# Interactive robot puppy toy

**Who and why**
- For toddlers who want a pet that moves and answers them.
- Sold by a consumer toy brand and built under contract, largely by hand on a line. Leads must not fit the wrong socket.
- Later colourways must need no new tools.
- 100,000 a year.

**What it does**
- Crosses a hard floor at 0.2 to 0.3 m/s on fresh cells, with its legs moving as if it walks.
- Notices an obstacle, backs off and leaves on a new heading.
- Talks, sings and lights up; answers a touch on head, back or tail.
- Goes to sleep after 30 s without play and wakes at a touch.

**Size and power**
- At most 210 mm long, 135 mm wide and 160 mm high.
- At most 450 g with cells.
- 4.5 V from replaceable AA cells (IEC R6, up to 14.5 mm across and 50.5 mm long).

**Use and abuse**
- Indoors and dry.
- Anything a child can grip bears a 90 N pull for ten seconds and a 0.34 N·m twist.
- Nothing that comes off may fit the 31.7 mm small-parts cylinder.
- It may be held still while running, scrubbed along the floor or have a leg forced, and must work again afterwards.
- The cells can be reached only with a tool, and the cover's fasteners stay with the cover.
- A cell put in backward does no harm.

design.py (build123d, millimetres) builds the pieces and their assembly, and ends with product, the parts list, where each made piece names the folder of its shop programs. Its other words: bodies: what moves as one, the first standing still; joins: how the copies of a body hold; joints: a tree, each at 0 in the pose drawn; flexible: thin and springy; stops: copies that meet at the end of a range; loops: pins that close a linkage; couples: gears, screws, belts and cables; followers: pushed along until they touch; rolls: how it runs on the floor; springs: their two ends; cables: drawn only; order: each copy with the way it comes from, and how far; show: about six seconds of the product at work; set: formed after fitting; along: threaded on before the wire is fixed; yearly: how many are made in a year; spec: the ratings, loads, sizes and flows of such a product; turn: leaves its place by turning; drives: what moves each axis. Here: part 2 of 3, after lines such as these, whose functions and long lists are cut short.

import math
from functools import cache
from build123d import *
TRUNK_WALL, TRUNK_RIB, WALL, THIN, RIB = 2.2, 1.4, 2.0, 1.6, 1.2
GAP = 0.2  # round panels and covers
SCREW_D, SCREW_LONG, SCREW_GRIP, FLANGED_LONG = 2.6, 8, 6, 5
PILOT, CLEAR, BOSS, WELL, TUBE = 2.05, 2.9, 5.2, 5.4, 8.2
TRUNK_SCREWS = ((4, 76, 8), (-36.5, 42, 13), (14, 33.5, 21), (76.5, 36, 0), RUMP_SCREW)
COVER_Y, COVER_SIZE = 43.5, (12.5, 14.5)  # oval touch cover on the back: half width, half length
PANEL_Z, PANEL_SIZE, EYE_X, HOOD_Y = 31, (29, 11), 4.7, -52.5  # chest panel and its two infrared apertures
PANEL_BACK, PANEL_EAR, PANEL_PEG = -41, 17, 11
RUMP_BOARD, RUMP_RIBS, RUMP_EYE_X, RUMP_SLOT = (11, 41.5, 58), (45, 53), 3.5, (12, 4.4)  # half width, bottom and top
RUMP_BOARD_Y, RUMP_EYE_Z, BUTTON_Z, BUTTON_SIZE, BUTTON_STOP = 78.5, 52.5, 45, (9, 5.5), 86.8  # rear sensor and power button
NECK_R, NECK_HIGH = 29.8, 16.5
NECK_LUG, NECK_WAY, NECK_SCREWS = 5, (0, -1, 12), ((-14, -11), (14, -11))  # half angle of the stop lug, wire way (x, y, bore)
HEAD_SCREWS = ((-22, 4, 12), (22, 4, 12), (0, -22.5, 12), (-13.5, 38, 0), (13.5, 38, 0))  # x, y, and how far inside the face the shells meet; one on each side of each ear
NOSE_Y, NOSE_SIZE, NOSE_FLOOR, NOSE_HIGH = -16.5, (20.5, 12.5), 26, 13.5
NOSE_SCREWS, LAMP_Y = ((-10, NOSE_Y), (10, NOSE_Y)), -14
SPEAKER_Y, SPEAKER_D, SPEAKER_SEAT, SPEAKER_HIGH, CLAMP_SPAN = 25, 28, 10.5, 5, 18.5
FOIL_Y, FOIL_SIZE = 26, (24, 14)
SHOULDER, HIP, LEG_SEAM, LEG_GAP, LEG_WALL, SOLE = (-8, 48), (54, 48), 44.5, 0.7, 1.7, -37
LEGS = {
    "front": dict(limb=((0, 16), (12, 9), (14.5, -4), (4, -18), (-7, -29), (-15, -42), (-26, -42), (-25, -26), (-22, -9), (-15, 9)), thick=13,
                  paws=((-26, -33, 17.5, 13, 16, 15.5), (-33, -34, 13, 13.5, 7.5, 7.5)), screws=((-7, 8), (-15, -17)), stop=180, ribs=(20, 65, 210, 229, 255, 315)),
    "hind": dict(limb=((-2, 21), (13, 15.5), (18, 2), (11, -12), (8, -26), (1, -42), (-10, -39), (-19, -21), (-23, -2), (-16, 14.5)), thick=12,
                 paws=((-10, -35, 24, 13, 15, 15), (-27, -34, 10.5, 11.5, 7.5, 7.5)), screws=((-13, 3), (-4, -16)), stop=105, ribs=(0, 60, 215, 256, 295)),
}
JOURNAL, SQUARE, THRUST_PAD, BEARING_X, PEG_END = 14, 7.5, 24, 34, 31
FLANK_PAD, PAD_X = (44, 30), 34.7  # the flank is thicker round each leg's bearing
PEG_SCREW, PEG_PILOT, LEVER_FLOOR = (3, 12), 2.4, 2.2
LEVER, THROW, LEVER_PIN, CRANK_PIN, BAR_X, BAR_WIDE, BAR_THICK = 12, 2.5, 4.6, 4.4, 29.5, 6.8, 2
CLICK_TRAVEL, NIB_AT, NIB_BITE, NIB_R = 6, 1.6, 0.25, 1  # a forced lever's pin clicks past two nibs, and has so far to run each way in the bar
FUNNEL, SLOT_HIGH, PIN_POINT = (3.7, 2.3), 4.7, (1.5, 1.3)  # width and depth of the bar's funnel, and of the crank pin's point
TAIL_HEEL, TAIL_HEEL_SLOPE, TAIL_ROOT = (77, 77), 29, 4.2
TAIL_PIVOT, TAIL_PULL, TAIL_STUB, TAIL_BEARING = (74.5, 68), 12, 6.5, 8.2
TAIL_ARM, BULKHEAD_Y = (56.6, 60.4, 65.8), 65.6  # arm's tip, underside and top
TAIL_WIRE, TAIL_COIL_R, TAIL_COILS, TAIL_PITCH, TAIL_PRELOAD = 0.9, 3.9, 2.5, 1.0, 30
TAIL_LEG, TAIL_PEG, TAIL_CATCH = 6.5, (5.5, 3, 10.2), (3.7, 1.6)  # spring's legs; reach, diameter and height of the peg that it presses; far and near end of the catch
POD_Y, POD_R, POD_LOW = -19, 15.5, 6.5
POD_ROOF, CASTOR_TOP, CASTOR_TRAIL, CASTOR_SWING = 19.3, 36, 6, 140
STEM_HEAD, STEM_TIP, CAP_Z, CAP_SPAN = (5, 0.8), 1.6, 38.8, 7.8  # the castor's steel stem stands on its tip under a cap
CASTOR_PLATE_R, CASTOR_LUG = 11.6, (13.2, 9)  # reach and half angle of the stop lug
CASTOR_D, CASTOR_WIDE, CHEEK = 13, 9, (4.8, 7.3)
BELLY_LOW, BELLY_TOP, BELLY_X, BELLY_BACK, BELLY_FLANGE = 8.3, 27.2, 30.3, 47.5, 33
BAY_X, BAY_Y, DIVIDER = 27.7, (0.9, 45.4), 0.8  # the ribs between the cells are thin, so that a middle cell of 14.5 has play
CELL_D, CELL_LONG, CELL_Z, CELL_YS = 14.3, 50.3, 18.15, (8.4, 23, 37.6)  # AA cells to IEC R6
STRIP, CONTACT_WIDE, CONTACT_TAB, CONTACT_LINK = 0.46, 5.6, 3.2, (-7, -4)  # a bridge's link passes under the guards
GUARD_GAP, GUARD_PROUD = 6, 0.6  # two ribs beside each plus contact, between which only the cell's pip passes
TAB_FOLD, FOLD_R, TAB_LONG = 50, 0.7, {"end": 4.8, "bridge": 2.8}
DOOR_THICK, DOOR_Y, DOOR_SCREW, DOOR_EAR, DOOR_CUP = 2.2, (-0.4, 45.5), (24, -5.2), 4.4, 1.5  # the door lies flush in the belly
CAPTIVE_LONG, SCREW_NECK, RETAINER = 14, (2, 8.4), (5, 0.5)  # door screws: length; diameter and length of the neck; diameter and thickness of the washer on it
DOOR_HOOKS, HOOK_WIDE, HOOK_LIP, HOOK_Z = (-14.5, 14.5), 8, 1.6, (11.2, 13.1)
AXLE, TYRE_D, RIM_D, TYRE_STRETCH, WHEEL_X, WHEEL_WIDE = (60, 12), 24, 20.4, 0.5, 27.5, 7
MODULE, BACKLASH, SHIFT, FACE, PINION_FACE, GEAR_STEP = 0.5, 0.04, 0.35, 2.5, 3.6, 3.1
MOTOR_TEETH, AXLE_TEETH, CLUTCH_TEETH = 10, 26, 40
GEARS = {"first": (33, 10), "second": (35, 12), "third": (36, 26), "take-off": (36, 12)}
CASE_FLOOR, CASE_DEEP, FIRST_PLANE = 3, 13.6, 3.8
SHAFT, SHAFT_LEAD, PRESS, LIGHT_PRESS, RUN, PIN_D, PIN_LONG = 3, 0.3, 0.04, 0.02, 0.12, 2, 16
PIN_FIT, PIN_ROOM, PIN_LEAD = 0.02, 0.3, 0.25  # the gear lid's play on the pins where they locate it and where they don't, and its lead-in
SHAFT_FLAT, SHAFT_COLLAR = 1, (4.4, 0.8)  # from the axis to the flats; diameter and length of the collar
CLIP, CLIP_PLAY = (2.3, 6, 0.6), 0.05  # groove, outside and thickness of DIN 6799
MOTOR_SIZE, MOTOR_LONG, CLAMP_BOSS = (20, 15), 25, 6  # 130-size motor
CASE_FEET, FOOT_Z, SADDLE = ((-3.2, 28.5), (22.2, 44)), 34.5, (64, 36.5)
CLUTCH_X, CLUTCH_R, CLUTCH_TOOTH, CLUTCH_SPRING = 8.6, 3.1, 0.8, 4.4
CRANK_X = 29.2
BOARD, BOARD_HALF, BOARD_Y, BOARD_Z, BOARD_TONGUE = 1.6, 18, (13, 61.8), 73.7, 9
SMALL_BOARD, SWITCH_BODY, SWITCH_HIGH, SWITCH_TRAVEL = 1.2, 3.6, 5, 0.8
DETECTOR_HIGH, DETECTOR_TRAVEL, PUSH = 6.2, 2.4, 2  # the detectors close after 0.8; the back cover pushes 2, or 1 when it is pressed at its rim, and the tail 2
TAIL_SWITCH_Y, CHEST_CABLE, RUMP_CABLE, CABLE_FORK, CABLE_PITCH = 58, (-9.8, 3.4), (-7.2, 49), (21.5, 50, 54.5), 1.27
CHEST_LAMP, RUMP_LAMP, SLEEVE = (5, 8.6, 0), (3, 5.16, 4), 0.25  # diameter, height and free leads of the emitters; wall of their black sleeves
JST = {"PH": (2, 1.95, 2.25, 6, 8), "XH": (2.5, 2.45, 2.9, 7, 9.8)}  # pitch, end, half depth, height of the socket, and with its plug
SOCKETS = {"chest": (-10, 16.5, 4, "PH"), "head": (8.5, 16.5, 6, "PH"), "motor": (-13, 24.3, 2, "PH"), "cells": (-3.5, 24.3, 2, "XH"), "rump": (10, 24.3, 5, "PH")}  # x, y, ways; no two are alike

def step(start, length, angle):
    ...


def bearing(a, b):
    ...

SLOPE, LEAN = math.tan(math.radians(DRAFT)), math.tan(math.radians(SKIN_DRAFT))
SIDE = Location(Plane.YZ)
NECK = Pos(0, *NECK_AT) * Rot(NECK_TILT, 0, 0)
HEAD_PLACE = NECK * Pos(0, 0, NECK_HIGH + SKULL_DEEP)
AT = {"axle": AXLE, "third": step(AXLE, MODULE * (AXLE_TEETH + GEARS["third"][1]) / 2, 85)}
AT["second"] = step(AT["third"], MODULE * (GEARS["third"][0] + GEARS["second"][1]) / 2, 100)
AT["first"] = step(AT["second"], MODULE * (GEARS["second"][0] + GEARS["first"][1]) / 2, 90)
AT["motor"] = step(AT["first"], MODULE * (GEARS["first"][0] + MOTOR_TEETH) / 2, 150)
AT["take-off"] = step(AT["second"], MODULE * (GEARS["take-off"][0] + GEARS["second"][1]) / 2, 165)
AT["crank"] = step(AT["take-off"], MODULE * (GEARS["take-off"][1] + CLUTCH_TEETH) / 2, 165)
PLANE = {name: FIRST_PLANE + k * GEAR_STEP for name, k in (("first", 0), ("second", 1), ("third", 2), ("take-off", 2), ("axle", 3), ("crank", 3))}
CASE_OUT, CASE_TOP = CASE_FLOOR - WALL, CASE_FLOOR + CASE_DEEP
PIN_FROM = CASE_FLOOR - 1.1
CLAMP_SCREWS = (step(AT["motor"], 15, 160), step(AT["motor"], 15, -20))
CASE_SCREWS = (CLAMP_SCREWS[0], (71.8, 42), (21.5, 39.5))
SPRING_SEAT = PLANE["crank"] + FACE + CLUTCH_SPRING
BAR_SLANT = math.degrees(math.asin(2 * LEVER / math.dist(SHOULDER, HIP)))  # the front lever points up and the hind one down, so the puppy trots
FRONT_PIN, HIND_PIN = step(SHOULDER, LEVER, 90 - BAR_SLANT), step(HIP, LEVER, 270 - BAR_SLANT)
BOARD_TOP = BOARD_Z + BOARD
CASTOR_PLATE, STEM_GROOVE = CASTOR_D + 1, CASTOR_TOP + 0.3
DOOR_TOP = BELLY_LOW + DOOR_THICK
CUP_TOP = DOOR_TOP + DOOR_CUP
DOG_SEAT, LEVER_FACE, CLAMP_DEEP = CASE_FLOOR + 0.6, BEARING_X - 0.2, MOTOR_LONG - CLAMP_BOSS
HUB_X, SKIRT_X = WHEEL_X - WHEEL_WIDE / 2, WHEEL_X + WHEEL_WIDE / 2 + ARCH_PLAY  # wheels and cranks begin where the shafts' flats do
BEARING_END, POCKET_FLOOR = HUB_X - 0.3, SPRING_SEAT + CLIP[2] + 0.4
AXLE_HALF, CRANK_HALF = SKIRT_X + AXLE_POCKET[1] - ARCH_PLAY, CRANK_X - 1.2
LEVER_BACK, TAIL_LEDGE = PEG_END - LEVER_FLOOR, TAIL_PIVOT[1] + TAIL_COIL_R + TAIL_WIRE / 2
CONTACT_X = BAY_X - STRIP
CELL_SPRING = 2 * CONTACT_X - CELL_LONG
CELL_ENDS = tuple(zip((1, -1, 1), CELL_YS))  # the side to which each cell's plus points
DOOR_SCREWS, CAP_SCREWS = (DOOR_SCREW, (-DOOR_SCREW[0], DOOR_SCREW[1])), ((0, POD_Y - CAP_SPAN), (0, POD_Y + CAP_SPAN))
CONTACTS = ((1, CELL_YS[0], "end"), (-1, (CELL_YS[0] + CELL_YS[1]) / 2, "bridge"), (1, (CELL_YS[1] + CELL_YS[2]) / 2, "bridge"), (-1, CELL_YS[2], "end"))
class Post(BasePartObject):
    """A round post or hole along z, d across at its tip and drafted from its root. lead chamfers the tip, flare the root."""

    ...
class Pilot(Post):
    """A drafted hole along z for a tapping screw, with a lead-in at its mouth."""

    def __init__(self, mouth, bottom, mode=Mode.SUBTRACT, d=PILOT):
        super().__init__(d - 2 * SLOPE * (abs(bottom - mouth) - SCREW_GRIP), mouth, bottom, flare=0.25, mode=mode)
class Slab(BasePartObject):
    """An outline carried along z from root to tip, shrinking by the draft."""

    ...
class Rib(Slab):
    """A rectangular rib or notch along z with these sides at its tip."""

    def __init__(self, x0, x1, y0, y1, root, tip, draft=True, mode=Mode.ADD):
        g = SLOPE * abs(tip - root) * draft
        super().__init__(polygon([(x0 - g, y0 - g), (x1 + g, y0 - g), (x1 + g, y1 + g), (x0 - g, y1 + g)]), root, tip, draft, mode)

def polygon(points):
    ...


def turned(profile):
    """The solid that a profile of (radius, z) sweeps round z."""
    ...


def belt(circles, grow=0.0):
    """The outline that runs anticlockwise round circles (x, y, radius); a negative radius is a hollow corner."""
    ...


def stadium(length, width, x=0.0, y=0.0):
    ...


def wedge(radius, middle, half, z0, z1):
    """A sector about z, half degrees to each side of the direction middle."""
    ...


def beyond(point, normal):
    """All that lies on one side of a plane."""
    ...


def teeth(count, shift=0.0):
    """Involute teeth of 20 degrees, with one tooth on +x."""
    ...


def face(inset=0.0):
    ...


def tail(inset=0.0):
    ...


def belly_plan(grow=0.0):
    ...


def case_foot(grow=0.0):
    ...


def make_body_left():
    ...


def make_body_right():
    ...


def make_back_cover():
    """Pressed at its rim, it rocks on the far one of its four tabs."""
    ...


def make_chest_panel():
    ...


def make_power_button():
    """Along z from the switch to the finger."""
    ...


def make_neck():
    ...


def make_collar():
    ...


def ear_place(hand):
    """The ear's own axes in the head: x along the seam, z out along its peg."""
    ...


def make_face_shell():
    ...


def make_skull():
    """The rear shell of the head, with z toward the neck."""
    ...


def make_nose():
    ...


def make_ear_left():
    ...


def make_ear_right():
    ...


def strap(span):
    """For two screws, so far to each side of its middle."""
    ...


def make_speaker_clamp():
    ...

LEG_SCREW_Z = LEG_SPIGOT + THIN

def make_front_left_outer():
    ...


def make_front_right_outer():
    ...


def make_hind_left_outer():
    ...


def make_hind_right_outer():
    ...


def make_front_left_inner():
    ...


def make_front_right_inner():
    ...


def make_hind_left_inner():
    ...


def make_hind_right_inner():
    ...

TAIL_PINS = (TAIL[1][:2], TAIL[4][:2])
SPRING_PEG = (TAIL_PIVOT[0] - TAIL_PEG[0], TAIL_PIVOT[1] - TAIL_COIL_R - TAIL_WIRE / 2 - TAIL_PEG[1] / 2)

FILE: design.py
@cache
def tail_half():
    tip, low, top = TAIL_ARM
    with BuildPart() as posts:
        with Locations(*TAIL_PINS):
            Post(4.2, 10, 0)
    with BuildPart() as half:
        add(tail())
        Slab(polygon([(tip, top), (tip, top - 2.5), (tip + 5, low), (TAIL_PIVOT[0] - 1, low), (TAIL_PIVOT[0] - 1, top)]), 0, TAIL_ROOT)  # arm for the stop and the switch
        Rib(tip + 5, TAIL_PIVOT[0] - 5.5, low + THIN, top - THIN, 0, TAIL_ROOT - THIN, mode=Mode.SUBTRACT)
        add(tail(1.5) - posts.part, mode=Mode.SUBTRACT)
        with Locations(TAIL_PIVOT):
            Post(TAIL_STUB - 0.15, TAIL_ROOT - 0.5, TAIL_BEARING + 3.3, lead=0.4)
            Post(2.6, 0, TAIL_BEARING + 3.3 - THIN, mode=Mode.SUBTRACT)
    return half.part


def make_tail_left():
    with BuildPart() as half:
        add(tail_half())
        with Locations(*TAIL_PINS):
            Post(1.9, 0, -2.4, lead=0.3, draft=False)
    return half.part


def make_tail_right():
    with BuildPart() as half:
        add(tail_half())
        with Locations(*TAIL_PINS):
            Post(2, 0, 3, flare=0.2, draft=False, mode=Mode.SUBTRACT)
        with Locations(SPRING_PEG):
            Post(TAIL_PEG[1] - 0.08, TAIL_ROOT - 1, TAIL_PEG[2], lead=0.2)
        # A catch holds the spring wound until the tail is in the trunk
        Rib(TAIL_PIVOT[0] - TAIL_CATCH[0], TAIL_PIVOT[0] - TAIL_CATCH[1], TAIL_LEDGE + 0.15, TAIL_LEDGE + 1.9, TAIL_ROOT - 1, TAIL_ROOT + 1.3, draft=False)
        mirror(about=Plane.XY, mode=Mode.REPLACE)
    return half.part


def make_tail_spring():
    """A torsion spring about z that holds the tail forward."""
    coil = Edge.make_helix(TAIL_PITCH, TAIL_PITCH * TAIL_COILS, TAIL_COIL_R).moved(Rot(0, 0, 90) * Rot(180, 0, 0))
    first, last = coil @ 0 - Vector(TAIL_LEG, 0, 0), coil @ 1 - Vector(TAIL_LEG, 0, 0)
    with BuildPart() as spring:
        with BuildSketch(Plane(origin=first, z_dir=(1, 0, 0))):
            Circle(TAIL_WIRE / 2)
        sweep(path=Wire([Edge.make_line(first, coil @ 0), coil, Edge.make_line(coil @ 1, last)]), is_frenet=False)
    return spring.part


# ======== Belly, cells and castor ========
def tab_ys(y, kind):
    """Where a contact's tabs pass through the roof of the bay: over the cells that it serves."""
    return (y,) if kind == "end" else (y - (CELL_YS[1] - CELL_YS[0]) / 2, y + (CELL_YS[1] - CELL_YS[0]) / 2)


def door_plan(grow=0.0):
    side = [(DOOR_SCREW[0] - DOOR_EAR - 2.2, DOOR_Y[0] - 2, -2), (*DOOR_SCREW, DOOR_EAR), (DOOR_SCREW[0] + DOOR_EAR - 0.5, DOOR_Y[1] - 0.5, 0.5)]
    return belt([*side, *((-x, y, r) for x, y, r in side[::-1])], grow)


def belly_bay():
    """What opens downward: the cells' bay, the door's recess with the ways of its screws, and the castor's pod."""
    thread = DOOR_TOP + SCREW_NECK[1]
    with BuildPart() as bay:
        Rib(-BAY_X, BAY_X, *BAY_Y, DOOR_TOP - 1, BELLY_TOP - THIN)
        Slab(door_plan(GAP + 0.04), BELLY_LOW - 1, DOOR_TOP)
        with Locations(*DOOR_SCREWS):
            Post(2 * DOOR_EAR, DOOR_TOP, CUP_TOP)
            Post(RETAINER[0] + 0.3, CUP_TOP, CUP_TOP + RETAINER[1] + 0.2, draft=False)
            Post(CLEAR + 0.2, CUP_TOP, thread)
            Pilot(thread, DOOR_TOP + CAPTIVE_LONG + 0.8, Mode.ADD)
        with Locations((0, POD_Y)):
            Post(2 * POD_R - 3.8, POD_LOW - 1, POD_ROOF)
    return bay.part


def hook_windows():
    with BuildPart() as windows:
        for x in DOOR_HOOKS:
            Rib(x - HOOK_WIDE / 2 - 0.3, x + HOOK_WIDE / 2 + 0.3, BAY_Y[1] - 0.6, BAY_Y[1] + 3, BELLY_TOP, HOOK_Z[0] - 0.05)
    return windows.solids()


def castor_stop():
    """The sector on the pod's front wall against which the castor swings, to either side, when the puppy backs."""
    with BuildPart() as sector:
        add(wedge(POD_R - 1.2, 270, 180 - CASTOR_SWING - CASTOR_LUG[1], CASTOR_PLATE + 0.2, POD_ROOF + 0.5))
        Post(2 * CASTOR_PLATE_R + 0.8, CASTOR_PLATE, POD_ROOF + 1, mode=Mode.SUBTRACT)
    return sector.part


def make_belly():
    roof, pod_top = BELLY_TOP - THIN, POD_ROOF + 1.7
    with BuildPart() as pocket:
        Slab(belly_plan(-THIN), BELLY_TOP, DOOR_TOP + RIB)
        Rib(-35, 35, BAY_Y[0] - THIN, 50, BELLY_LOW, BELLY_TOP, mode=Mode.SUBTRACT)
        with Locations((0, POD_Y)):
            Post(2 * POD_R - 0.6, BELLY_LOW, pod_top, mode=Mode.SUBTRACT)
        with Locations(*DOOR_SCREWS):
            Post(2 * (DOOR_EAR + RIB), BELLY_LOW, CUP_TOP + WALL, mode=Mode.SUBTRACT)
            Post(BOSS + 0.6, BELLY_LOW, roof + 1, mode=Mode.SUBTRACT)
            Rib(-RIB / 2, RIB / 2, 0, BAY_Y[0] - DOOR_SCREW[1], BELLY_LOW, roof, mode=Mode.SUBTRACT)
    with BuildPart() as belly:
        Slab(belly_plan(), BELLY_TOP, BELLY_LOW)
        with Locations((0, POD_Y)):
            Post(2 * POD_R - 0.7, BELLY_LOW, POD_LOW, lead=0.4)
        Rib(-BELLY_FLANGE, BELLY_FLANGE, 2, 43, roof, BELLY_TOP, draft=False)
        add([*pocket.part.solids(), *belly_bay().solids()], mode=Mode.SUBTRACT)
        for a, b in zip(CELL_YS, CELL_YS[1:]):  # dividers
            Rib(-21, 21, (a + b - DIVIDER) / 2, (a + b + DIVIDER) / 2, roof, CELL_Z + 2.8)
        for hand, y in CELL_ENDS:  # a cell that is put in backward lies on these guards, clear of the contact
            for at in (y - (GUARD_GAP + RIB) / 2, y + (GUARD_GAP + RIB) / 2):
                Rib(*sorted((hand * (CONTACT_X - GUARD_PROUD), hand * (BAY_X + 1))), at - RIB / 2, at + RIB / 2, roof, CELL_Z + CONTACT_LINK[1] + 0.3)
        with Locations(*CASE_FEET):
            Post(BOSS, BELLY_TOP, FOOT_Z)
            Pilot(FOOT_Z, BELLY_TOP)
        add(hook_windows(), mode=Mode.SUBTRACT)
        for hand, y, kind in CONTACTS:
            for at in tab_ys(y, kind):
                Rib(*sorted((hand * (CONTACT_X - 0.1), hand * BAY_X)), at - CONTACT_TAB / 2 - 0.1, at + CONTACT_TAB / 2 + 0.1, roof - 0.5, BELLY_TOP, draft=False, mode=Mode.SUBTRACT)
        with Locations((0, POD_Y)):  # the castor's stop, its tower and the posts of its cap
            add(castor_stop())
            Post(SHAFT + 3.4, pod_top, CASTOR_TOP)
            Rib(-RIB / 2, RIB / 2, 2 - CAP_SPAN, CAP_SPAN - 2, pod_top, CASTOR_TOP)
            Post(SHAFT + RUN - 0.04, CASTOR_TOP, POD_ROOF, mode=Mode.SUBTRACT)
        with Locations(*(Pos(*at) * Rot(0, 0, bearing(at, (0, POD_Y))) for at in CAP_SCREWS)):
            Post(BOSS, pod_top, CAP_Z)
            Pilot(CAP_Z, pod_top + 1.5)
    return belly.part


def make_door():
    """Two hooks behind, and in each front corner a captive screw with its head sunk."""
    back, (hook_low, hook_top), under_cells = DOOR_Y[1], HOOK_Z, CELL_Z - CELL_D / 2 - 0.05
    with BuildPart() as door:
        Slab(door_plan(), BELLY_LOW, DOOR_TOP, draft=False)
        with Locations(*DOOR_SCREWS):
            Post(2 * DOOR_EAR - 0.4, DOOR_TOP, CUP_TOP, lead=0.4, draft=False)
            Post(WELL, BELLY_LOW, DOOR_TOP, draft=False, mode=Mode.SUBTRACT)
            Post(CLEAR, DOOR_TOP, CUP_TOP, draft=False, mode=Mode.SUBTRACT)
        for hook in DOOR_HOOKS:
            Rib(hook - HOOK_WIDE / 2, hook + HOOK_WIDE / 2, back - DOOR_THICK, back, DOOR_TOP, hook_top, draft=False)
            Rib(hook - HOOK_WIDE / 2, hook + HOOK_WIDE / 2, back, back + HOOK_LIP, hook_low, hook_top, draft=False)
        for y, top in ((BAY_Y[0] + 1, CELL_Z - 4.6), *(((a + b) / 2, CELL_Z - 3.4) for a, b in zip(CELL_YS, CELL_YS[1:]))):  # stiffeners, in the room that the cells leave
            Rib(-DOOR_SCREW[0], DOOR_SCREW[0], y - RIB / 2, y + RIB / 2, DOOR_TOP, top)
        for x in (-21, -7, 7, 21):  # these bear the cells
            Rib(x - 1, x + 1, BAY_Y[0] + 1, back - 1, DOOR_TOP, under_cells, draft=False)
    return door.part


FOLD_Y, FOLD_LONG = BELLY_TOP - CELL_Z - 0.3, math.radians(TAB_FOLD) * (FOLD_R + STRIP / 2)
FOLDED = Pos(0, FOLD_Y, -FOLD_R) * Rot(-TAB_FOLD, 0, 0) * Pos(0, -FOLD_Y - FOLD_LONG, FOLD_R)
WIRE_EYE = (0, FOLD_Y + TAB_LONG["end"] - 1.6, 1)  # x, y and bore of an end contact's solder eye


def contact_outline(kind):
    """x along the bay's end wall and y up from the cells' axis."""
    (low, link), a, half = CONTACT_LINK, CONTACT_WIDE / 2, CONTACT_TAB / 2
    shoulder, top, xs = BELLY_TOP - THIN - CELL_Z, FOLD_Y + TAB_LONG[kind], tab_ys(0, kind)
    leg = [(a, link), (a, shoulder), (half, shoulder), (half, top - 0.4), (half - 0.4, top), (0.4 - half, top), (-half, top - 0.4), (-half, shoulder), (-a, shoulder), (-a, link)]
    legs = [(at + x, y) for at in xs[::-1] for x, y in leg]
    end = xs[-1] + a
    return [(-end, low + 1), (1 - end, low), (end - 1, low), (end, low + 1), *legs[1:-1]]


def contact_blank(kind):
    with BuildPart() as plate:
        with BuildSketch():
            Polygon(*contact_outline(kind), align=None)
            if kind == "end":
                with Locations(WIRE_EYE[:2]):
                    Circle(WIRE_EYE[2] / 2, mode=Mode.SUBTRACT)
        extrude(amount=STRIP)
    return plate.part


def contact(kind):
    """The blank, with its tabs folded over the roof of the bay after fitting."""
    blank = contact_blank(kind)
    with BuildPart() as plate:
        add(blank - beyond((0, FOLD_Y, 0), (0, 1, 0)))
        revolve(plate.faces().group_by(Axis.Y)[-1], Axis((0, FOLD_Y, -FOLD_R), (-1, 0, 0)), TAB_FOLD)
        add([tab.moved(FOLDED) for tab in (blank & beyond((0, FOLD_Y + FOLD_LONG, 0), (0, 1, 0))).solids()])
    return plate.part


def make_end_contact():
    return contact("end")


def make_bridge_contact():
    return contact("bridge")


def coil(outer, wire, fitted):
    with BuildPart() as spring:
        with BuildSketch():
            Circle(outer / 2)
            Circle(outer / 2 - wire, mode=Mode.SUBTRACT)
        extrude(amount=fitted)
    return spring.part


CELL_COIL, CLUTCH_COIL = (4.8, 0.45, CELL_SPRING), (5, 0.5, CLUTCH_SPRING)  # outside, wire, fitted length


def make_cell_spring():
    return coil(*CELL_COIL)


def make_clutch_spring():
    return coil(*CLUTCH_COIL)


def castor_pin_hole():
    return Solid.make_cylinder((PIN_D - 0.03) / 2, 60, Plane(origin=(-30, CASTOR_TRAIL, CASTOR_D / 2), z_dir=(1, 0, 0)))


def make_castor_fork():
    """About its swivel axis, with z = 0 on the floor."""
    with BuildPart() as fork:
        Post(2 * CASTOR_PLATE_R, CASTOR_PLATE, CASTOR_PLATE + 1.8, draft=False)
        add(wedge(CASTOR_LUG[0], 90, CASTOR_LUG[1], CASTOR_PLATE, CASTOR_PLATE + 1.8))
        Post(SHAFT + 4.4, CASTOR_PLATE, POD_ROOF - 0.3)
        Post(SHAFT - PRESS, CASTOR_PLATE, POD_ROOF, flare=0.3, draft=False, mode=Mode.SUBTRACT)
        for x0, x1 in (CHEEK, (-CHEEK[1], -CHEEK[0])):
            Rib(x0, x1, CASTOR_TRAIL - 3.3, CASTOR_TRAIL + 2.7, CASTOR_PLATE, CASTOR_D / 2 - 2.7)
        add(castor_pin_hole(), mode=Mode.SUBTRACT)
    return fork.part


def stem_profile():
    r, head, under = SHAFT / 2, STEM_HEAD[0] / 2, CASTOR_PLATE - STEM_HEAD[1]
    return [(0, under), (head - 0.2, under), (head, under + 0.2), (head, CASTOR_PLATE), (r, CASTOR_PLATE), (r, CAP_Z - 0.7), (STEM_TIP / 2, CAP_Z), (0, CAP_Z)]


def clip_groove(z):
    """For an E-clip that lies on z, to DIN 6799."""
    return turned([(CLIP[0] / 2, z - CLIP_PLAY), (SHAFT, z - CLIP_PLAY), (SHAFT, z + CLIP[2]), (CLIP[0] / 2, z + CLIP[2])])


def make_castor_stem():
    """With z = 0 on the floor."""
    with BuildPart() as stem:
        add(turned(stem_profile()))
        add(clip_groove(STEM_GROOVE), mode=Mode.SUBTRACT)
    return stem.part


def make_castor_cap():
    return strap(CAP_SPAN)

def wheel_hollows(inner, outer, half):
    """The ring grooves that leave a wheel a web in its middle."""
    lean = half * SLOPE
    return [turned([(inner, s * half), (outer, s * half), (outer - lean, s * 0.9), (inner + lean, s * 0.9)]) for s in (1, -1)]


def make_castor_wheel():
    r, half = CASTOR_D / 2, CASTOR_WIDE / 2
    with BuildPart() as wheel:
        add(turned([(0, -half), (r - half * SLOPE, -half), (r, 0), (r - half * SLOPE, half), (0, half)]))
        fillet(wheel.edges().filter_by(GeomType.CIRCLE).filter_by(lambda edge: abs(edge.center().Z) > 1), 0.8)
        for side in (half, -half):
            Post(PIN_D + 0.15, side, 0, flare=0.3, mode=Mode.SUBTRACT)
        add(wheel_hollows(2.7, r - 2, half), mode=Mode.SUBTRACT)
    return wheel.part


def rim_seat(half, stretch=0.0):
    """The face on which a tyre sits, with a ridge round its middle."""
    r = (RIM_D - stretch) / 2
    edge = r - SLOPE * (half - 1)
    return [(edge, -half), (r, -1), (r + 0.45, -0.55), (r + 0.5, 0), (r + 0.45, 0.55), (r, 1), (edge, half)]


def flat_bore(press, mouth, bottom):
    """A bore for the flatted end of a shaft, with the flat toward +y."""
    return Post(SHAFT - press, mouth, bottom, flare=0.3, draft=False, mode=Mode.PRIVATE) - beyond((0, SHAFT_FLAT, 0), (0, 1, 0))


def make_wheel():
    half = WHEEL_WIDE / 2
    with BuildPart() as wheel:
        add(turned([(0, -half), *rim_seat(half), (0, half)]))
        add(flat_bore(LIGHT_PRESS, -half, half), mode=Mode.SUBTRACT)
        add(wheel_hollows(3.2, RIM_D / 2 - 1.4, half), mode=Mode.SUBTRACT)
    return wheel.part


def make_tyre():
    r, half = TYRE_D / 2, WHEEL_WIDE / 2 - 0.3
    with BuildPart() as tyre:
        add(turned([*rim_seat(half, TYRE_STRETCH), (r - 0.6, half), (r, half - 0.6), (r, 0.6 - half), (r - 0.6, -half)]))
    return tyre.part


# ======== Gearbox and linkage, with z across the puppy from its middle ========
def case_outline(grow=0.0):
    return belt([(*AT["axle"], 7.6), (*AT["third"], 10.5), (*AT["first"], 9.3), (*AT["motor"], 6), (*AT["crank"], 11), (47.6, 26.9, -2.6)], grow)


def case_lugs():
    return [belt([(*at, 2.9), (*step(at, 2.6, bearing(at, AT["take-off"])), 2.9)]) for at in CASE_SCREWS]


def mounting_foot(x, y, root):
    """A forked foot on the side of the gearbox, for an upright screw between two cheeks."""
    way = math.copysign(1, x - root)
    with BuildPart() as foot:
        Rib(y - WELL / 2 - TRUNK_RIB, y + WELL / 2 + TRUNK_RIB, FOOT_Z + 0.04, FOOT_Z + WALL + 3, root, x + way * 2.6)
        Rib(y - WELL / 2, y + WELL / 2, FOOT_Z + WALL - 0.04, FOOT_Z + 3 * WALL, x + way * 2.6, x - way * 3.4, mode=Mode.SUBTRACT)
        with Locations(Pos(y, FOOT_Z - 1, x) * Rot(-90, 0, 0)):
            Slab(belt([(0, 0, CLEAR / 2), (0, -way * 4, CLEAR / 2 + 0.1)]), 0, WALL + 2, draft=False, mode=Mode.SUBTRACT)
    return foot.part


def make_gear_case():
    with BuildPart() as case:
        Slab(case_outline(THIN), CASE_TOP, CASE_OUT)
        for lug in case_lugs():
            Slab(lug, CASE_TOP, CASE_OUT)
        Slab(case_foot(THIN - 0.3), CASE_OUT, 0.3 - BEARING_END)  # shroud between the wheels
        Slab(case_foot(-0.1), 0.3 - BEARING_END, CASE_OUT, mode=Mode.SUBTRACT)
        with Locations(AT["axle"], AT["crank"]):
            Post(SHAFT + 3.2, CASE_OUT, -BEARING_END)
        with Locations(Pos(*AT["crank"]) * Rot(0, 0, -BAR_SLANT)):
            Rib(0, 8, -RIB / 2, RIB / 2, CASE_OUT, 3 - BEARING_END)  # takes the thrust of the right bar
        with Locations(*CLAMP_SCREWS):
            Post(BOSS, CASE_OUT, CASE_OUT - CLAMP_BOSS)
        add(mounting_foot(*CASE_FEET[0], CASE_TOP))
        Slab(case_outline(), CASE_TOP, CASE_FLOOR, mode=Mode.SUBTRACT)
        for name in GEARS:
            with Locations(AT[name]):
                Post(4.3, CASE_FLOOR, PLANE[name] - 0.2)
                Post(PIN_D - LIGHT_PRESS, PLANE[name] - 0.2, PIN_FROM, flare=0.2, draft=False, mode=Mode.SUBTRACT)
        with Locations(AT["axle"], AT["crank"]):
            Post(SHAFT + 4, CASE_FLOOR, DOG_SEAT, draft=False)
            Post(SHAFT + RUN, DOG_SEAT, -BEARING_END, flare=0.2, mode=Mode.SUBTRACT)
        with Locations(AT["motor"]):
            Post(6.1, CASE_OUT, CASE_FLOOR, flare=0.3, draft=False, mode=Mode.SUBTRACT)  # front boss of the 130 motor
        with Locations(*CASE_SCREWS):
            Pilot(CASE_TOP, CASE_FLOOR)
        with Locations(*CLAMP_SCREWS):
            Pilot(CASE_OUT - CLAMP_BOSS, CASE_OUT + 1.1)
    return case.part


def make_gear_lid():
    """The first gear's pin locates it in a round hole, and the third's clocks it in a slot that points at the first; the other two pins have room all round."""
    out, bottom = CASE_TOP + THIN, PIN_FROM + PIN_LONG + 0.2
    boss = {name: PLANE[name] + FACE + PINION_FACE + 0.2 for name in GEARS}
    with BuildPart() as lid:
        for outline in (case_outline(THIN), *case_lugs()):
            Slab(outline, CASE_TOP, out, draft=False)
        add(mounting_foot(*CASE_FEET[1], out - 0.5))
        Slab(case_foot(THIN - 0.5), out, BEARING_END - 0.3)  # shroud, under the left saddle
        Slab(case_foot(-0.3), BEARING_END - 0.3, out, mode=Mode.SUBTRACT)
        with Locations(Pos(*CABLE_FORK[1:]), Pos(*CABLE_FORK[1:]) * Rot(0, 0, 180)):  # keeps the rump's cable off the crank
            Rib(-2, 2, 3.3, 3.3 + RIB, out, CABLE_FORK[0] + 3)
        for name in GEARS:
            with Locations(AT[name]):
                Post(4.3, CASE_TOP, boss[name])
                Post(4.3, out, out + 1)
        for name, play in (("first", PIN_FIT), ("second", PIN_ROOM), ("take-off", PIN_ROOM)):
            with Locations(AT[name]):
                Post(PIN_D + play, boss[name], bottom, flare=PIN_LEAD, draft=False, mode=Mode.SUBTRACT)
        with BuildSketch(Plane.XY.offset(boss["third"])):
            with Locations(AT["third"]):
                SlotOverall(PIN_D + PIN_ROOM, PIN_D + PIN_FIT, rotation=bearing(AT["third"], AT["first"]))
        extrude(amount=bottom - boss["third"], mode=Mode.SUBTRACT)
        chamfer(lid.edges(Select.LAST).group_by(Axis.Z)[0], PIN_LEAD)
        with Locations(AT["axle"], AT["crank"]):  # a bearing, and the pocket for a clutch's spring and clip
            Post(10.2, out, BEARING_END)
            Post(CLIP[1] + 1, CASE_TOP, POCKET_FLOOR, flare=0.3, mode=Mode.SUBTRACT)
            Post(SHAFT + RUN, POCKET_FLOOR, HUB_X, flare=0.3, draft=False, mode=Mode.SUBTRACT)
        with Locations(*CASE_SCREWS):
            Post(CLEAR, CASE_TOP, out, draft=False, mode=Mode.SUBTRACT)
    return lid.part


def motor_room(grow, root, tip):
    with BuildPart() as room:
        Post(MOTOR_SIZE[0] + 2 * grow, root, tip)
        Rib(-15, 15, -MOTOR_SIZE[1] / 2 - grow, MOTOR_SIZE[1] / 2 + grow, root, tip, mode=Mode.INTERSECT)
    return room.part


def tag_window():
    with BuildPart() as window:
        Rib(-5, 5, 5, 12, -1, CLAMP_DEEP)
    return window.part


def make_motor_clamp():
    """About the motor's axis, with z from the bosses that carry it to the motor's rear."""
    lugs = [(AT["motor"][0] - y, z - AT["motor"][1]) for y, z in CLAMP_SCREWS]
    with BuildPart() as clamp:
        add(motor_room(THIN, 0, CLAMP_DEEP + THIN))
        Slab(belt([(*lug, 3.2) for lug in lugs]), 0, WALL, draft=False)
        add(motor_room(0.08, -1, CLAMP_DEEP), mode=Mode.SUBTRACT)
        add(tag_window(), mode=Mode.SUBTRACT)
        Post(10.2, CLAMP_DEEP, CLAMP_DEEP + THIN, flare=0.3, draft=False, mode=Mode.SUBTRACT)
        with Locations(*lugs):
            Post(CLEAR, 0, WALL, draft=False, mode=Mode.SUBTRACT)
    return clamp.part


def compound_gear(name):
    wheel, pinion = GEARS[name]
    with BuildPart() as gear:
        extrude(teeth(wheel, -SHIFT), FACE, dir=(0, 0, 1))
        extrude(teeth(pinion, SHIFT * (pinion < 17)).moved(Pos(0, 0, FACE)), PINION_FACE, dir=(0, 0, 1))
        Post(PIN_D + 0.1, 0, FACE + PINION_FACE, flare=0.2, draft=False, mode=Mode.SUBTRACT)
        if pinion > 17:
            add(turned([(2.3, 0), (4.2, 0), (4.1, 4.4), (2.4, 4.4)]), mode=Mode.SUBTRACT)
    return gear.part


def make_first_gear():
    return compound_gear("first")


def make_second_gear():
    return compound_gear("second")


def make_third_gear():
    return compound_gear("third")


def make_take_off_gear():
    return compound_gear("take-off")


def make_motor_pinion():
    with BuildPart() as gear:
        extrude(teeth(MOTOR_TEETH, SHIFT), PINION_FACE, dir=(0, 0, 1))
        Post(PIN_D - PRESS, 0, PINION_FACE, flare=0.2, draft=False, mode=Mode.SUBTRACT)
    return gear.part


def clutch_teeth(z, reach):
    """Four ramped teeth in a cross."""
    profile = polygon([(-0.8, -reach, z), (0.8, -reach, z), (0.25, -reach, z + CLUTCH_TOOTH), (-0.25, -reach, z + CLUTCH_TOOTH)])
    return [Solid.extrude(profile, (0, 2 * reach, 0)).moved(Rot(0, 0, a)) for a in (0, 90)]


def slipping_gear(count, shift):
    """It is loose on its shaft, and drives it by the teeth that a spring presses onto the dog's."""
    hub = CLUTCH_X - PLANE["crank"]
    with BuildPart() as gear:
        extrude(teeth(count, shift), FACE, dir=(0, 0, 1))
        Post(2 * CLUTCH_R, 0, hub)
        add(clutch_teeth(hub, CLUTCH_R + 1), mode=Mode.SUBTRACT)
        Post(SHAFT + 0.1, FACE, hub, flare=0.3, draft=False, mode=Mode.SUBTRACT)
    return gear.part


def make_axle_gear():
    return slipping_gear(AXLE_TEETH, 0)


def make_clutch_gear():
    return slipping_gear(CLUTCH_TEETH, -SHIFT)


def make_clutch_dog():
    """It is pressed home against the shaft's collar."""
    high = CLUTCH_X - DOG_SEAT
    with BuildPart() as dog:
        Post(2 * CLUTCH_R + 0.6, high, 0)
        add(clutch_teeth(high, CLUTCH_R))
        Post(SHAFT_COLLAR[0] + 0.2, 0, SHAFT_COLLAR[1], draft=False, mode=Mode.SUBTRACT)
        Post(SHAFT - PRESS, SHAFT_COLLAR[1], high + 1, flare=0.3, draft=False, mode=Mode.SUBTRACT)
    return dog.part


def rod_profile(half, d, collar=False):
    r, wide, top = d / 2, SHAFT_COLLAR[0] / 2, DOG_SEAT + SHAFT_COLLAR[1]
    middle = [(r, DOG_SEAT), (wide, DOG_SEAT), (wide, top), (r, top)] if collar else []
    return [(0, -half), (r - SHAFT_LEAD, -half), (r, SHAFT_LEAD - half), *middle, (r, half - SHAFT_LEAD), (r - SHAFT_LEAD, half), (0, half)]


def shaft(half):
    """With a collar for the clutch's dog, a groove for its clip, and a flat on the same side of each end."""
    with BuildPart() as rod:
        add(turned(rod_profile(half, SHAFT, collar=True)))
        add(clip_groove(SPRING_SEAT), mode=Mode.SUBTRACT)
        for hand in (1, -1):
            Rib(-SHAFT, SHAFT, SHAFT_FLAT, SHAFT, hand * HUB_X, hand * half, draft=False, mode=Mode.SUBTRACT)
    return rod.part


def make_axle():
    return shaft(AXLE_HALF)


def make_crank_shaft():
    return shaft(CRANK_HALF)


def make_castor_pin():
    with BuildPart() as pin:
        add(turned(rod_profile(CHEEK[1], PIN_D)))
    return pin.part


def make_crank():
    """Its pin lies square to the flat, so that the two cranks go on only half a turn apart."""
    r, full = CRANK_PIN / 2, BAR_X + SLOT_HIGH - 0.3
    with BuildPart() as crank:
        Post(SHAFT + 4, CRANK_X - THIN, HUB_X)
        Post(2 * THROW + CRANK_PIN + 1.2, CRANK_X - THIN, CRANK_X, draft=False)
        with Locations((THROW, 0)):
            add(turned([(0, CRANK_X), (r + 0.02, CRANK_X), (r - 0.03, full), (r - PIN_POINT[0], full + PIN_POINT[1]), (0, full + PIN_POINT[1])]))
        add(flat_bore(PRESS, HUB_X, CRANK_HALF), mode=Mode.SUBTRACT)
    return crank.part


def make_leg_lever():
    with BuildPart() as lever:
        Slab(belt([(0, 0, JOURNAL / 2 + 2), (LEVER, 0, 3.6)]), LEVER_FACE - WALL, LEVER_FACE, draft=False)
        Post(SQUARE + 5.5, LEVER_FACE - WALL, LEVER_BACK)
        with Locations((LEVER, 0)):
            Post(LEVER_PIN, LEVER_FACE - WALL, BAR_X - 0.2, lead=0.2, draft=False)
            Post(BOSS, LEVER_FACE, PAD_X - 0.3, draft=False)
            Pilot(BAR_X - 0.2, PAD_X)
        Rib(*(-SQUARE / 2 - 0.03, SQUARE / 2 + 0.03) * 2, LEVER_FACE, PEG_END, mode=Mode.SUBTRACT)
        Post(PEG_SCREW[0] + 0.3, LEVER_BACK, PEG_END, draft=False, mode=Mode.SUBTRACT)
    return lever.part


BAR_PLACE = Pos(*HIND_PIN) * Rot(0, 0, bearing(HIND_PIN, FRONT_PIN))


def bar_slot(grow):
    """The outline of the cross slot in which the crank's pin runs."""
    at = (BAR_PLACE.inverse() * Pos(*AT["crank"])).position.X
    return stadium(2 * THROW + 1.2 + CRANK_PIN + 2 * grow, CRANK_PIN + 2 * grow).moved(Pos(at, 0) * Rot(0, 0, 90))


def click_slot():
    """The eye for a lever's pin, between four nibs in a slot whose sides spring. A forced leg clicks out of it, and the crank's next turn clicks it back in."""
    eye, nib_y = LEVER_PIN / 2 + 0.1, LEVER_PIN / 2 - NIB_BITE + NIB_R
    side = [(CLICK_TRAVEL, 0, eye), (NIB_AT, nib_y, -NIB_R), (0, 0, eye), (-NIB_AT, nib_y, -NIB_R)]
    return belt(side + [(-x, -y, r) for x, y, r in side])


def make_coupling_bar():
    """Along x from the hind lever's pin to the front one's, with z outward. The funnel of its cross slot takes the crank's pin in from 5.3 away,
    so the trunk closes with crank and legs at any angle."""
    long = math.dist(HIND_PIN, FRONT_PIN)
    with BuildPart() as bar:
        with BuildSketch():
            add(stadium(long + 2 * CLICK_TRAVEL + BAR_WIDE, BAR_WIDE, long / 2))
            with Locations((0, 0), (long, 0)):
                add(click_slot(), mode=Mode.SUBTRACT)
            add(bar_slot(FUNNEL[0] + 1))
        extrude(amount=BAR_THICK)
        Slab(bar_slot(2.3), BAR_THICK, SLOT_HIGH, draft=False)
        Rib(2 * CLICK_TRAVEL, long - 2 * CLICK_TRAVEL, -THIN / 2, THIN / 2, BAR_THICK, SLOT_HIGH - 0.3, draft=False)
        Slab(bar_slot(0.1), 0, SLOT_HIGH, draft=False, mode=Mode.SUBTRACT)
        loft([bar_slot(0.1 + FUNNEL[0]), bar_slot(0.1).moved(Pos(0, 0, FUNNEL[1]))], ruled=True, mode=Mode.SUBTRACT)
    return bar.part


# ======== Boards, with z = 0 on the solder side ========
def both_sides(points):
    return [*points, *((-x, y) for x, y in points[::-1])]


MAIN_OUTLINE = both_sides([(BOARD_TONGUE, BOARD_Y[0] - 1.9), (BOARD_TONGUE, BOARD_Y[0]), (BOARD_HALF, BOARD_Y[0]), (BOARD_HALF, BOARD_Y[1])])
CHEST_OUTLINE = both_sides([(PANEL_SIZE[0] / 2 - 0.5, -5), (PANEL_SIZE[0] / 2 - 0.5, -0.5), (PANEL_EAR, -0.5), (PANEL_EAR, 5)])
RUMP_OUTLINE = both_sides([(RUMP_BOARD[0], RUMP_BOARD[1]), *((RUMP_BOARD[0] + x, z) for x, z in ((0, RUMP_RIBS[0] + 0.85), (2, RUMP_RIBS[0] + 0.85), (2, RUMP_RIBS[1] - 0.85), (0, RUMP_RIBS[1] - 0.85))), (RUMP_BOARD[0], RUMP_BOARD[2])])
CHEST_HOLES = ((-PANEL_PEG, 0, 2), (PANEL_PEG, 0, 2))


def board(outline, thick, holes=()):
    with BuildPart() as plate:
        with BuildSketch():
            Polygon(*outline, align=None)
            for x, y, bore in holes:
                with Locations((x, y)):
                    Circle(bore / 2, mode=Mode.SUBTRACT)
        extrude(amount=thick)
    return plate.part


def make_main_board():
    return board(MAIN_OUTLINE, BOARD)


def make_chest_board():
    return board(CHEST_OUTLINE, SMALL_BOARD, CHEST_HOLES)


def make_rump_board():
    return board(RUMP_OUTLINE, SMALL_BOARD)


# ======== Bought parts ========
def screw(long, head, d=SCREW_D, point=2.08):
    """head: its outline from the shank up, on a screw of 2.6."""
    k = d / SCREW_D
    with BuildPart() as body:
        add(turned([(0, -long), (0.25 * k, -long), (d / 2, point * k - long), *((r * k, z * k) for r, z in (*head, (1.65, 2.16), (0, 2.16)))]))
        with Locations(Pos(0, 0, 2.16 * k), Pos(0, 0, 2.16 * k) * Rot(0, 0, 90)):
            Box(d, 0.6 * k, 2.2 * k, mode=Mode.SUBTRACT)
    return body.part


PAN_HEAD = [(2.45, 0), (2.45, 1.25)]


def make_screw(d=SCREW_D, long=SCREW_LONG):
    return screw(long, [(SCREW_D / 2, 0), *PAN_HEAD], d)


def make_door_screw():
    """Its neck lets the thread come right out of the belly before it meets the retaining washer."""
    d, long = SCREW_NECK
    return screw(CAPTIVE_LONG, [(SCREW_D / 2, -long), (d / 2, -long), (d / 2, 0), *PAN_HEAD], point=1)


def make_flanged_screw():
    return screw(FLANGED_LONG, [(SCREW_D / 2, 0), (4, 0), (4, 0.6), (2.3, 0.6), (2.3, 1.4)], point=1)


def make_gear_pin():
    with BuildPart() as pin:
        Cylinder(PIN_D / 2, PIN_LONG, align=(Align.CENTER, Align.CENTER, Align.MIN))
        chamfer(pin.edges().filter_by(GeomType.CIRCLE), 0.2)
    return pin.part


def make_retainer():
    return coil(RETAINER[0], (RETAINER[0] - SCREW_NECK[0] - 0.1) / 2, RETAINER[1])


def make_clip():
    """Open toward +y."""
    groove, outside, thick = CLIP
    with BuildPart() as clip:
        add(coil(outside, (outside - groove) / 2, thick))
        Rib(-1, 1, 0, outside, 0, thick, draft=False, mode=Mode.SUBTRACT)
    return clip.part


MOTOR_TAGS = ((-3.2, 9.5, 2 - MOTOR_LONG), (3.2, 9.5, 2 - MOTOR_LONG))


def make_motor():
    with BuildPart() as can:
        with BuildSketch():
            Circle(MOTOR_SIZE[0] / 2)
            Rectangle(*MOTOR_SIZE, mode=Mode.INTERSECT)
        extrude(amount=-MOTOR_LONG)
        Post(6, 0, 1.6, draft=False)
        Post(10, -MOTOR_LONG, -MOTOR_LONG - 2, draft=False)
        for x, y, z in MOTOR_TAGS:
            Rib(x - 0.9, x + 0.9, 7, y + 0.7, z - 0.2, z + 0.2, draft=False)
        Post(PIN_D + 0.06, 1.6, -MOTOR_LONG, draft=False, mode=Mode.SUBTRACT)
    return can.part


def make_motor_shaft():
    with BuildPart() as rotor:
        Post(PIN_D, 0.05 - MOTOR_LONG, 9.5, lead=0.2, draft=False)
    return rotor.part


def make_cell():
    r = CELL_D / 2
    with BuildPart() as cell:
        add(turned([(0, 0), (r - 0.4, 0), (r, 0.5), (r, 48.6), (r - 0.4, 49.1), (2.55, 49.1), (2.55, CELL_LONG), (0, CELL_LONG)]))
    return cell.part


def make_speaker():
    r = SPEAKER_D / 2
    with BuildPart() as speaker:
        add(turned([(0, 0.6), (r - 1.6, 0.6), (r - 1.6, 0), (r, 0), (r, 2), (7.5, 3), (7.5, SPEAKER_HIGH), (0, SPEAKER_HIGH)]))
    return speaker.part


def lamp(d, high, leads=0):
    with BuildPart() as led:
        Post(d, 0, high, draft=False)
        fillet(led.edges().sort_by(Axis.Z)[-1], d / 2 - 0.05)
        Post(d + 0.8, 0, 1, draft=False)
        if leads:
            Rib(-1.5, 1.5, -0.25, 0.25, 0, -leads, draft=False)
    return led.part


def sleeve(d, high, leads, reach):
    """Black tube, shrunk on an emitter from its board to so far out, so that only an echo reaches the receiver."""
    inside = [(d / 2 + 0.4, 0), (d / 2 + 0.4, leads + 1), (d / 2 - 0.01, leads + 1), (d / 2 - 0.01, reach)]
    outside = [(d / 2 + SLEEVE, reach), (d / 2 + SLEEVE, leads + 1.6), (d / 2 + 0.4 + SLEEVE, leads + 1.2), (d / 2 + 0.4 + SLEEVE, 0)]
    with BuildPart() as tube:
        add(turned(inside + outside))
    return tube.part


def make_receiver():
    with BuildPart() as module:
        Post(3.4, 0, 4, draft=False)
        fillet(module.edges().sort_by(Axis.Z)[-1], 1.6)
        Rib(-2, 2, -2.5, 2.5, 0, 2.2, draft=False)
        for y in (-1.27, 1.27):
            Rib(-3.5, 3.5, y - 0.25, y + 0.25, 0, 0.3, draft=False)
    return module.part


def switch_body(stem):
    with BuildPart() as body:
        Rib(-3, 3, -3, 3, 0, SWITCH_BODY, draft=False)
        Post(stem + 0.1, SWITCH_BODY, 0.4, draft=False, mode=Mode.SUBTRACT)
    return body.part


def plunger(stem, high, travel):
    with BuildPart() as pin:
        Post(stem, 0.4 + travel, high, lead=0.2, draft=False)
    return pin.part


def make_switch():
    return switch_body(3.5)


def make_switch_plunger():
    return plunger(3.5, SWITCH_HIGH, SWITCH_TRAVEL)


def make_detector():
    return switch_body(2)


def make_detector_plunger():
    return plunger(2, DETECTOR_HIGH, DETECTOR_TRAVEL)


def socket(ways, series):
    """JST, top entry."""
    pitch, end, b, high, _ = JST[series]
    a = pitch * (ways - 1) / 2 + end
    with BuildPart() as body:
        Rib(-a, a, -b, b, 0, high, draft=False)
        Rib(0.55 - a, a - 0.55, 0.55 - b, b - 0.75, 1.5, high, draft=False, mode=Mode.SUBTRACT)
        Rib(-0.5, 0.5, 0, b, 1.5, high, draft=False, mode=Mode.SUBTRACT)
    return body.part


def plug(ways, series):
    pitch, end, b, _, high = JST[series]
    a = pitch * (ways - 1) / 2 + end
    with BuildPart() as body:
        Rib(0.53 - a, a - 0.53, 0.53 - b, b - 0.73, 1.5, high - 1, draft=False)
        Rib(-0.45, 0.45, 0, b - 0.15, 2, high - 1, draft=False)
        Rib(0.05 - a, a - 0.05, 0.15 - b, b - 0.15, high - 1, high, draft=False)
    return body.part


def make_touch_foil():
    window = Solid.make_box(*FOIL_SIZE, 30).moved(Pos(-FOIL_SIZE[0] / 2, FOIL_Y - FOIL_SIZE[1] / 2, 16))
    with BuildPart() as foil:
        add(face(WALL + 0.02) & window)
        add(face(WALL + 0.02).moved(Pos(0, 0, -0.2)), mode=Mode.SUBTRACT)
    return foil.part


# ======== Assembly ========
def across(x, at=(0, 0), turn=0.0, hand=1):
    """A sideways piece at that x, with its own z toward the puppy's left (hand 1) or right (-1)."""
    return Pos(x, *at) * SIDE * Rot(0, 0, turn) * Rot(0 if hand > 0 else 180, 0, 0)


def meshed(driver, turn, count, follower, other):
    """The angle at which a gear's teeth fall into those of its neighbour."""
    line = bearing(AT[driver], AT[follower])
    return line + 180 + 180 / other + (line - turn) * count / other


TURN = {"crank": 0.0}
TURN["take-off"] = meshed("crank", 0, CLUTCH_TEETH, "take-off", GEARS["take-off"][1])
TURN["second"] = meshed("take-off", TURN["take-off"], GEARS["take-off"][0], "second", GEARS["second"][1])
TURN["third"] = meshed("second", TURN["second"], GEARS["second"][1], "third", GEARS["third"][0])
TURN["axle"] = meshed("third", TURN["third"], GEARS["third"][1], "axle", AXLE_TEETH)
TURN["first"] = meshed("second", TURN["second"], GEARS["second"][0], "first", GEARS["first"][1])
TURN["motor"] = meshed("first", TURN["first"], GEARS["first"][0], "motor", MOTOR_TEETH)
FLIP = Rot(0, 180, 0)
SKULL_PLACE = HEAD_PLACE * FLIP
MAIN_PLACE = Pos(0, 0, BOARD_TOP) * FLIP
CHEST_PLACE = Pos(0, PANEL_BACK + SMALL_BOARD, PANEL_Z) * Rot(90, 0, 0)
RUMP_PLACE = Location(Plane(origin=(0, RUMP_BOARD_Y, 0), x_dir=(-1, 0, 0), z_dir=(0, 1, 0)))
MOTOR_PLACE = across(CASE_OUT, AT["motor"])
SWITCHES = (Pos(0, COVER_Y, BOARD_TOP), MAIN_PLACE * Pos(0, TAIL_SWITCH_Y, BOARD), RUMP_PLACE * Pos(0, BUTTON_Z, SMALL_BOARD))  # back, tail, power
LIMBS = (("front", 1, SHOULDER, FRONT_PIN), ("front", -1, SHOULDER, FRONT_PIN), ("hind", 1, HIP, HIND_PIN), ("hind", -1, HIP, HIND_PIN))
CLUTCHES = ("crank", "axle")
CHEST_EYE, RUMP_EYE = CHEST_PLACE * Pos(-EYE_X, 0, SMALL_BOARD), RUMP_PLACE * Pos(-RUMP_EYE_X, RUMP_EYE_Z, SMALL_BOARD)
CASTOR_AT = (POD_Y + CASTOR_TRAIL, CASTOR_D / 2)


def contact_place(hand, y):
    return Pos(hand * CONTACT_X, y, CELL_Z) * Rot(0, 0, 90 - 90 * hand) * SIDE


def socket_place(name):
    return MAIN_PLACE * Pos(-SOCKETS[name][0], SOCKETS[name][1], BOARD)


if __name__ == "__main__":
    tapping, flanged, gear_pin, cell, cell_spring = make_screw(), make_flanged_screw(), make_gear_pin(), make_cell(), make_cell_spring()
    wheel, tyre, crank, lever, bar = make_wheel(), make_tyre(), make_crank(), make_leg_lever(), make_coupling_bar()
    end_contact, bridge_contact, detector, detector_plunger, receiver = make_end_contact(), make_bridge_contact(), make_detector(), make_detector_plunger(), make_receiver()
    dog, clutch_spring, clip, peg_screw, door_screw, retainer = make_clutch_dog(), make_clutch_spring(), make_clip(), make_screw(*PEG_SCREW), make_door_screw(), make_retainer()
    assembly = Compound(children=[
        SIDE * make_body_right(),  # Body right-1
        SIDE * make_body_left(),  # Body left-1
        Pos() * make_back_cover(),  # Back cover-1
        Pos() * make_chest_panel(),  # Chest panel-1
        SWITCHES[2] * Pos(0, 0, SWITCH_HIGH) * make_power_button(),  # Power button-1
        NECK * make_neck(),  # Neck-1
        NECK * make_collar(),  # Collar-1
        SKULL_PLACE * make_skull(),  # Rear head shell-1
        HEAD_PLACE * make_face_shell(),  # Face-1
        HEAD_PLACE * Pos(0, NOSE_Y, NOSE_FLOOR) * make_nose(),  # Nose-1
        HEAD_PLACE * ear_place(1) * make_ear_left(),  # Ear left-1
        HEAD_PLACE * ear_place(-1) * make_ear_right(),  # Ear right-1
        HEAD_PLACE * make_touch_foil(),  # Touch foil-1
        HEAD_PLACE * Pos(0, LAMP_Y, NOSE_FLOOR - WALL - 1) * lamp(5, 8.6, 4),  # Nose lamp-1
        HEAD_PLACE * Pos(0, SPEAKER_Y, -SPEAKER_SEAT) * make_speaker(),  # Speaker-1
        HEAD_PLACE * Pos(0, SPEAKER_Y, SPEAKER_HIGH - SPEAKER_SEAT) * make_speaker_clamp(),  # Speaker clamp-1
        across(LEG_SEAM, SHOULDER) * make_front_left_outer(),  # Front left outer-1
        across(LEG_SEAM, SHOULDER) * make_front_left_inner(),  # Front left inner-1
        across(-LEG_SEAM, SHOULDER) * make_front_right_outer(),  # Front right outer-1
        across(-LEG_SEAM, SHOULDER) * make_front_right_inner(),  # Front right inner-1
        across(LEG_SEAM, HIP) * make_hind_left_outer(),  # Hind left outer-1
        across(LEG_SEAM, HIP) * make_hind_left_inner(),  # Hind left inner-1
        across(-LEG_SEAM, HIP) * make_hind_right_outer(),  # Hind right outer-1
        across(-LEG_SEAM, HIP) * make_hind_right_inner(),  # Hind right inner-1
        *[across(0, pivot, bearing(pivot, pin), hand) * lever for _, hand, pivot, pin in LIMBS],  # Leg lever
        *[across(hand * BAR_X, HIND_PIN, bearing(HIND_PIN, FRONT_PIN), hand) * bar for hand in (1, -1)],  # Coupling bar
        SIDE * make_tail_left(),  # Tail left-1
        SIDE * make_tail_right(),  # Tail right-1
        across(-TAIL_ROOT - 0.7, TAIL_PIVOT) * make_tail_spring(),  # Tail spring-1
        Pos() * make_belly(),  # Belly-1
        Pos() * make_door(),  # Cell door-1
        *[contact_place(hand, y) * end_contact for hand, y, kind in CONTACTS if kind == "end"],  # End contact

        *[contact_place(hand, y) * bridge_contact for hand, y, kind in CONTACTS if kind == "bridge"],  # Bridge contact
        *[across(-hand * CONTACT_X, (y, CELL_Z), 0, hand) * cell_spring for hand, y in CELL_ENDS],  # Cell spring
        *[across(hand * (CONTACT_X - CELL_LONG), (y, CELL_Z), 0, hand) * cell for hand, y in CELL_ENDS],  # Cell
        Pos(0, POD_Y, 0) * make_castor_fork(),  # Castor fork-1
        Pos(0, POD_Y, 0) * make_castor_stem(),  # Castor stem-1
        Pos(0, POD_Y, CAP_Z) * Rot(0, 0, 90) * make_castor_cap(),  # Castor cap-1
        across(0, CASTOR_AT) * make_castor_wheel(),  # Castor wheel-1
        across(0, CASTOR_AT) * make_castor_pin(),  # Castor pin-1
        SIDE * make_gear_case(),  # Gear case-1
        SIDE * make_gear_lid(),  # Gear lid-1
        MOTOR_PLACE * make_motor(),  # Motor-1
        MOTOR_PLACE * make_motor_shaft(),  # Motor shaft-1
        across(CASE_OUT - CLAMP_BOSS, AT["motor"]) * FLIP * make_motor_clamp(),  # Motor clamp-1
        across(FIRST_PLANE - 0.6, AT["motor"], TURN["motor"]) * make_motor_pinion(),  # Motor pinion-1
        *[across(PIN_FROM, AT[name]) * gear_pin for name in GEARS],  # Gear pin
        across(PLANE["first"], AT["first"], TURN["first"]) * make_first_gear(),  # First gear-1
        across(PLANE["second"], AT["second"], TURN["second"]) * make_second_gear(),  # Second gear-1
        across(PLANE["third"], AT["third"], TURN["third"]) * make_third_gear(),  # Third gear-1
        across(PLANE["take-off"], AT["take-off"], TURN["take-off"]) * make_take_off_gear(),  # Take-off gear-1
        across(PLANE["axle"], AXLE, TURN["axle"]) * make_axle_gear(),  # Axle gear-1
        across(0, AXLE) * make_axle(),  # Axle-1
        *[across(hand * WHEEL_X, AXLE, 90 - 90 * hand, hand) * wheel for hand in (1, -1)],  # Wheel
        *[across(hand * WHEEL_X, AXLE) * tyre for hand in (1, -1)],  # Tyre
        across(0, AT["crank"], 90 - BAR_SLANT) * make_crank_shaft(),  # Crank shaft-1
        across(PLANE["crank"], AT["crank"]) * make_clutch_gear(),  # Clutch gear-1
        *[across(DOG_SEAT, AT[name], TURN[name]) * dog for name in CLUTCHES],  # Clutch dog
        *[across(PLANE[name] + FACE, AT[name]) * clutch_spring for name in CLUTCHES],  # Clutch spring
        *[across(SPRING_SEAT, AT[name]) * clip for name in CLUTCHES],  # Clip
        Pos(0, POD_Y, STEM_GROOVE) * Rot(0, 0, 90) * clip,  # Clip-3
        *[across(0, AT["crank"], 90 * hand - BAR_SLANT, hand) * crank for hand in (1, -1)],  # Crank
        MAIN_PLACE * make_main_board(),  # Main board-1
        CHEST_PLACE * make_chest_board(),  # Chest board-1
        RUMP_PLACE * make_rump_board(),  # Rump board-1
        *[place * detector for place in SWITCHES[:2]],  # Detector
        *[place * detector_plunger for place in SWITCHES[:2]],  # Detector plunger
        SWITCHES[2] * make_switch(),  # Switch-1
        SWITCHES[2] * make_switch_plunger(),  # Switch plunger-1
        socket_place("chest") * socket(*SOCKETS["chest"][2:]),  # Chest socket-1
        socket_place("chest") * plug(*SOCKETS["chest"][2:]),  # Chest plug-1
        socket_place("head") * socket(*SOCKETS["head"][2:]),  # Head socket-1
        socket_place("head") * plug(*SOCKETS["head"][2:]),  # Head plug-1
        socket_place("motor") * socket(*SOCKETS["motor"][2:]),  # Motor socket-1
        socket_place("motor") * plug(*SOCKETS["motor"][2:]),  # Motor plug-1
        socket_place("cells") * socket(*SOCKETS["cells"][2:]),  # Cells socket-1
        socket_place("cells") * plug(*SOCKETS["cells"][2:]),  # Cells plug-1
        socket_place("rump") * socket(*SOCKETS["rump"][2:]),  # Rump socket-1
        socket_place("rump") * plug(*SOCKETS["rump"][2:]),  # Rump plug-1
        CHEST_EYE * lamp(*CHEST_LAMP),  # Chest emitter-1
        CHEST_EYE * sleeve(*CHEST_LAMP, reach=9.5),  # Chest sleeve-1
        RUMP_EYE * Pos(0, 0, RUMP_LAMP[2]) * lamp(*RUMP_LAMP),  # Rump emitter-1
        RUMP_EYE * sleeve(*RUMP_LAMP, reach=10.5),  # Rump sleeve-1
        CHEST_PLACE * Pos(EYE_X, 0, SMALL_BOARD) * receiver,  # Receiver-1
        RUMP_PLACE * Pos(RUMP_EYE_X, RUMP_EYE_Z, SMALL_BOARD) * receiver,  # Receiver-2
        *[across(joint - WALL, (y, z), 0, -1) * tapping for y, z, joint in TRUNK_SCREWS],  # Body screw
        *[SKULL_PLACE * Pos(x, y, WALL - joint) * tapping for x, y, joint in HEAD_SCREWS],  # Head screw
        *[HEAD_PLACE * Pos(*at, NOSE_FLOOR - WALL) * FLIP * tapping for at in NOSE_SCREWS],  # Head screw
        *[HEAD_PLACE * Pos(x, SPEAKER_Y, SPEAKER_HIGH - SPEAKER_SEAT + WALL) * tapping for x in (-CLAMP_SPAN, CLAMP_SPAN)],  # Head screw
        *[NECK * Pos(*at, NECK_HIGH - WALL) * FLIP * tapping for at in NECK_SCREWS],  # Head screw
        *[across(hand * (LEG_SEAM - LEG_SCREW_Z), (pivot[0] + y, pivot[1] + z), 0, -hand) * tapping for kind, hand, pivot, _ in LIMBS for y, z in LEGS[kind]["screws"]],  # Leg screw
        *[across(CASE_TOP + THIN, at) * tapping for at in CASE_SCREWS],  # Chassis screw
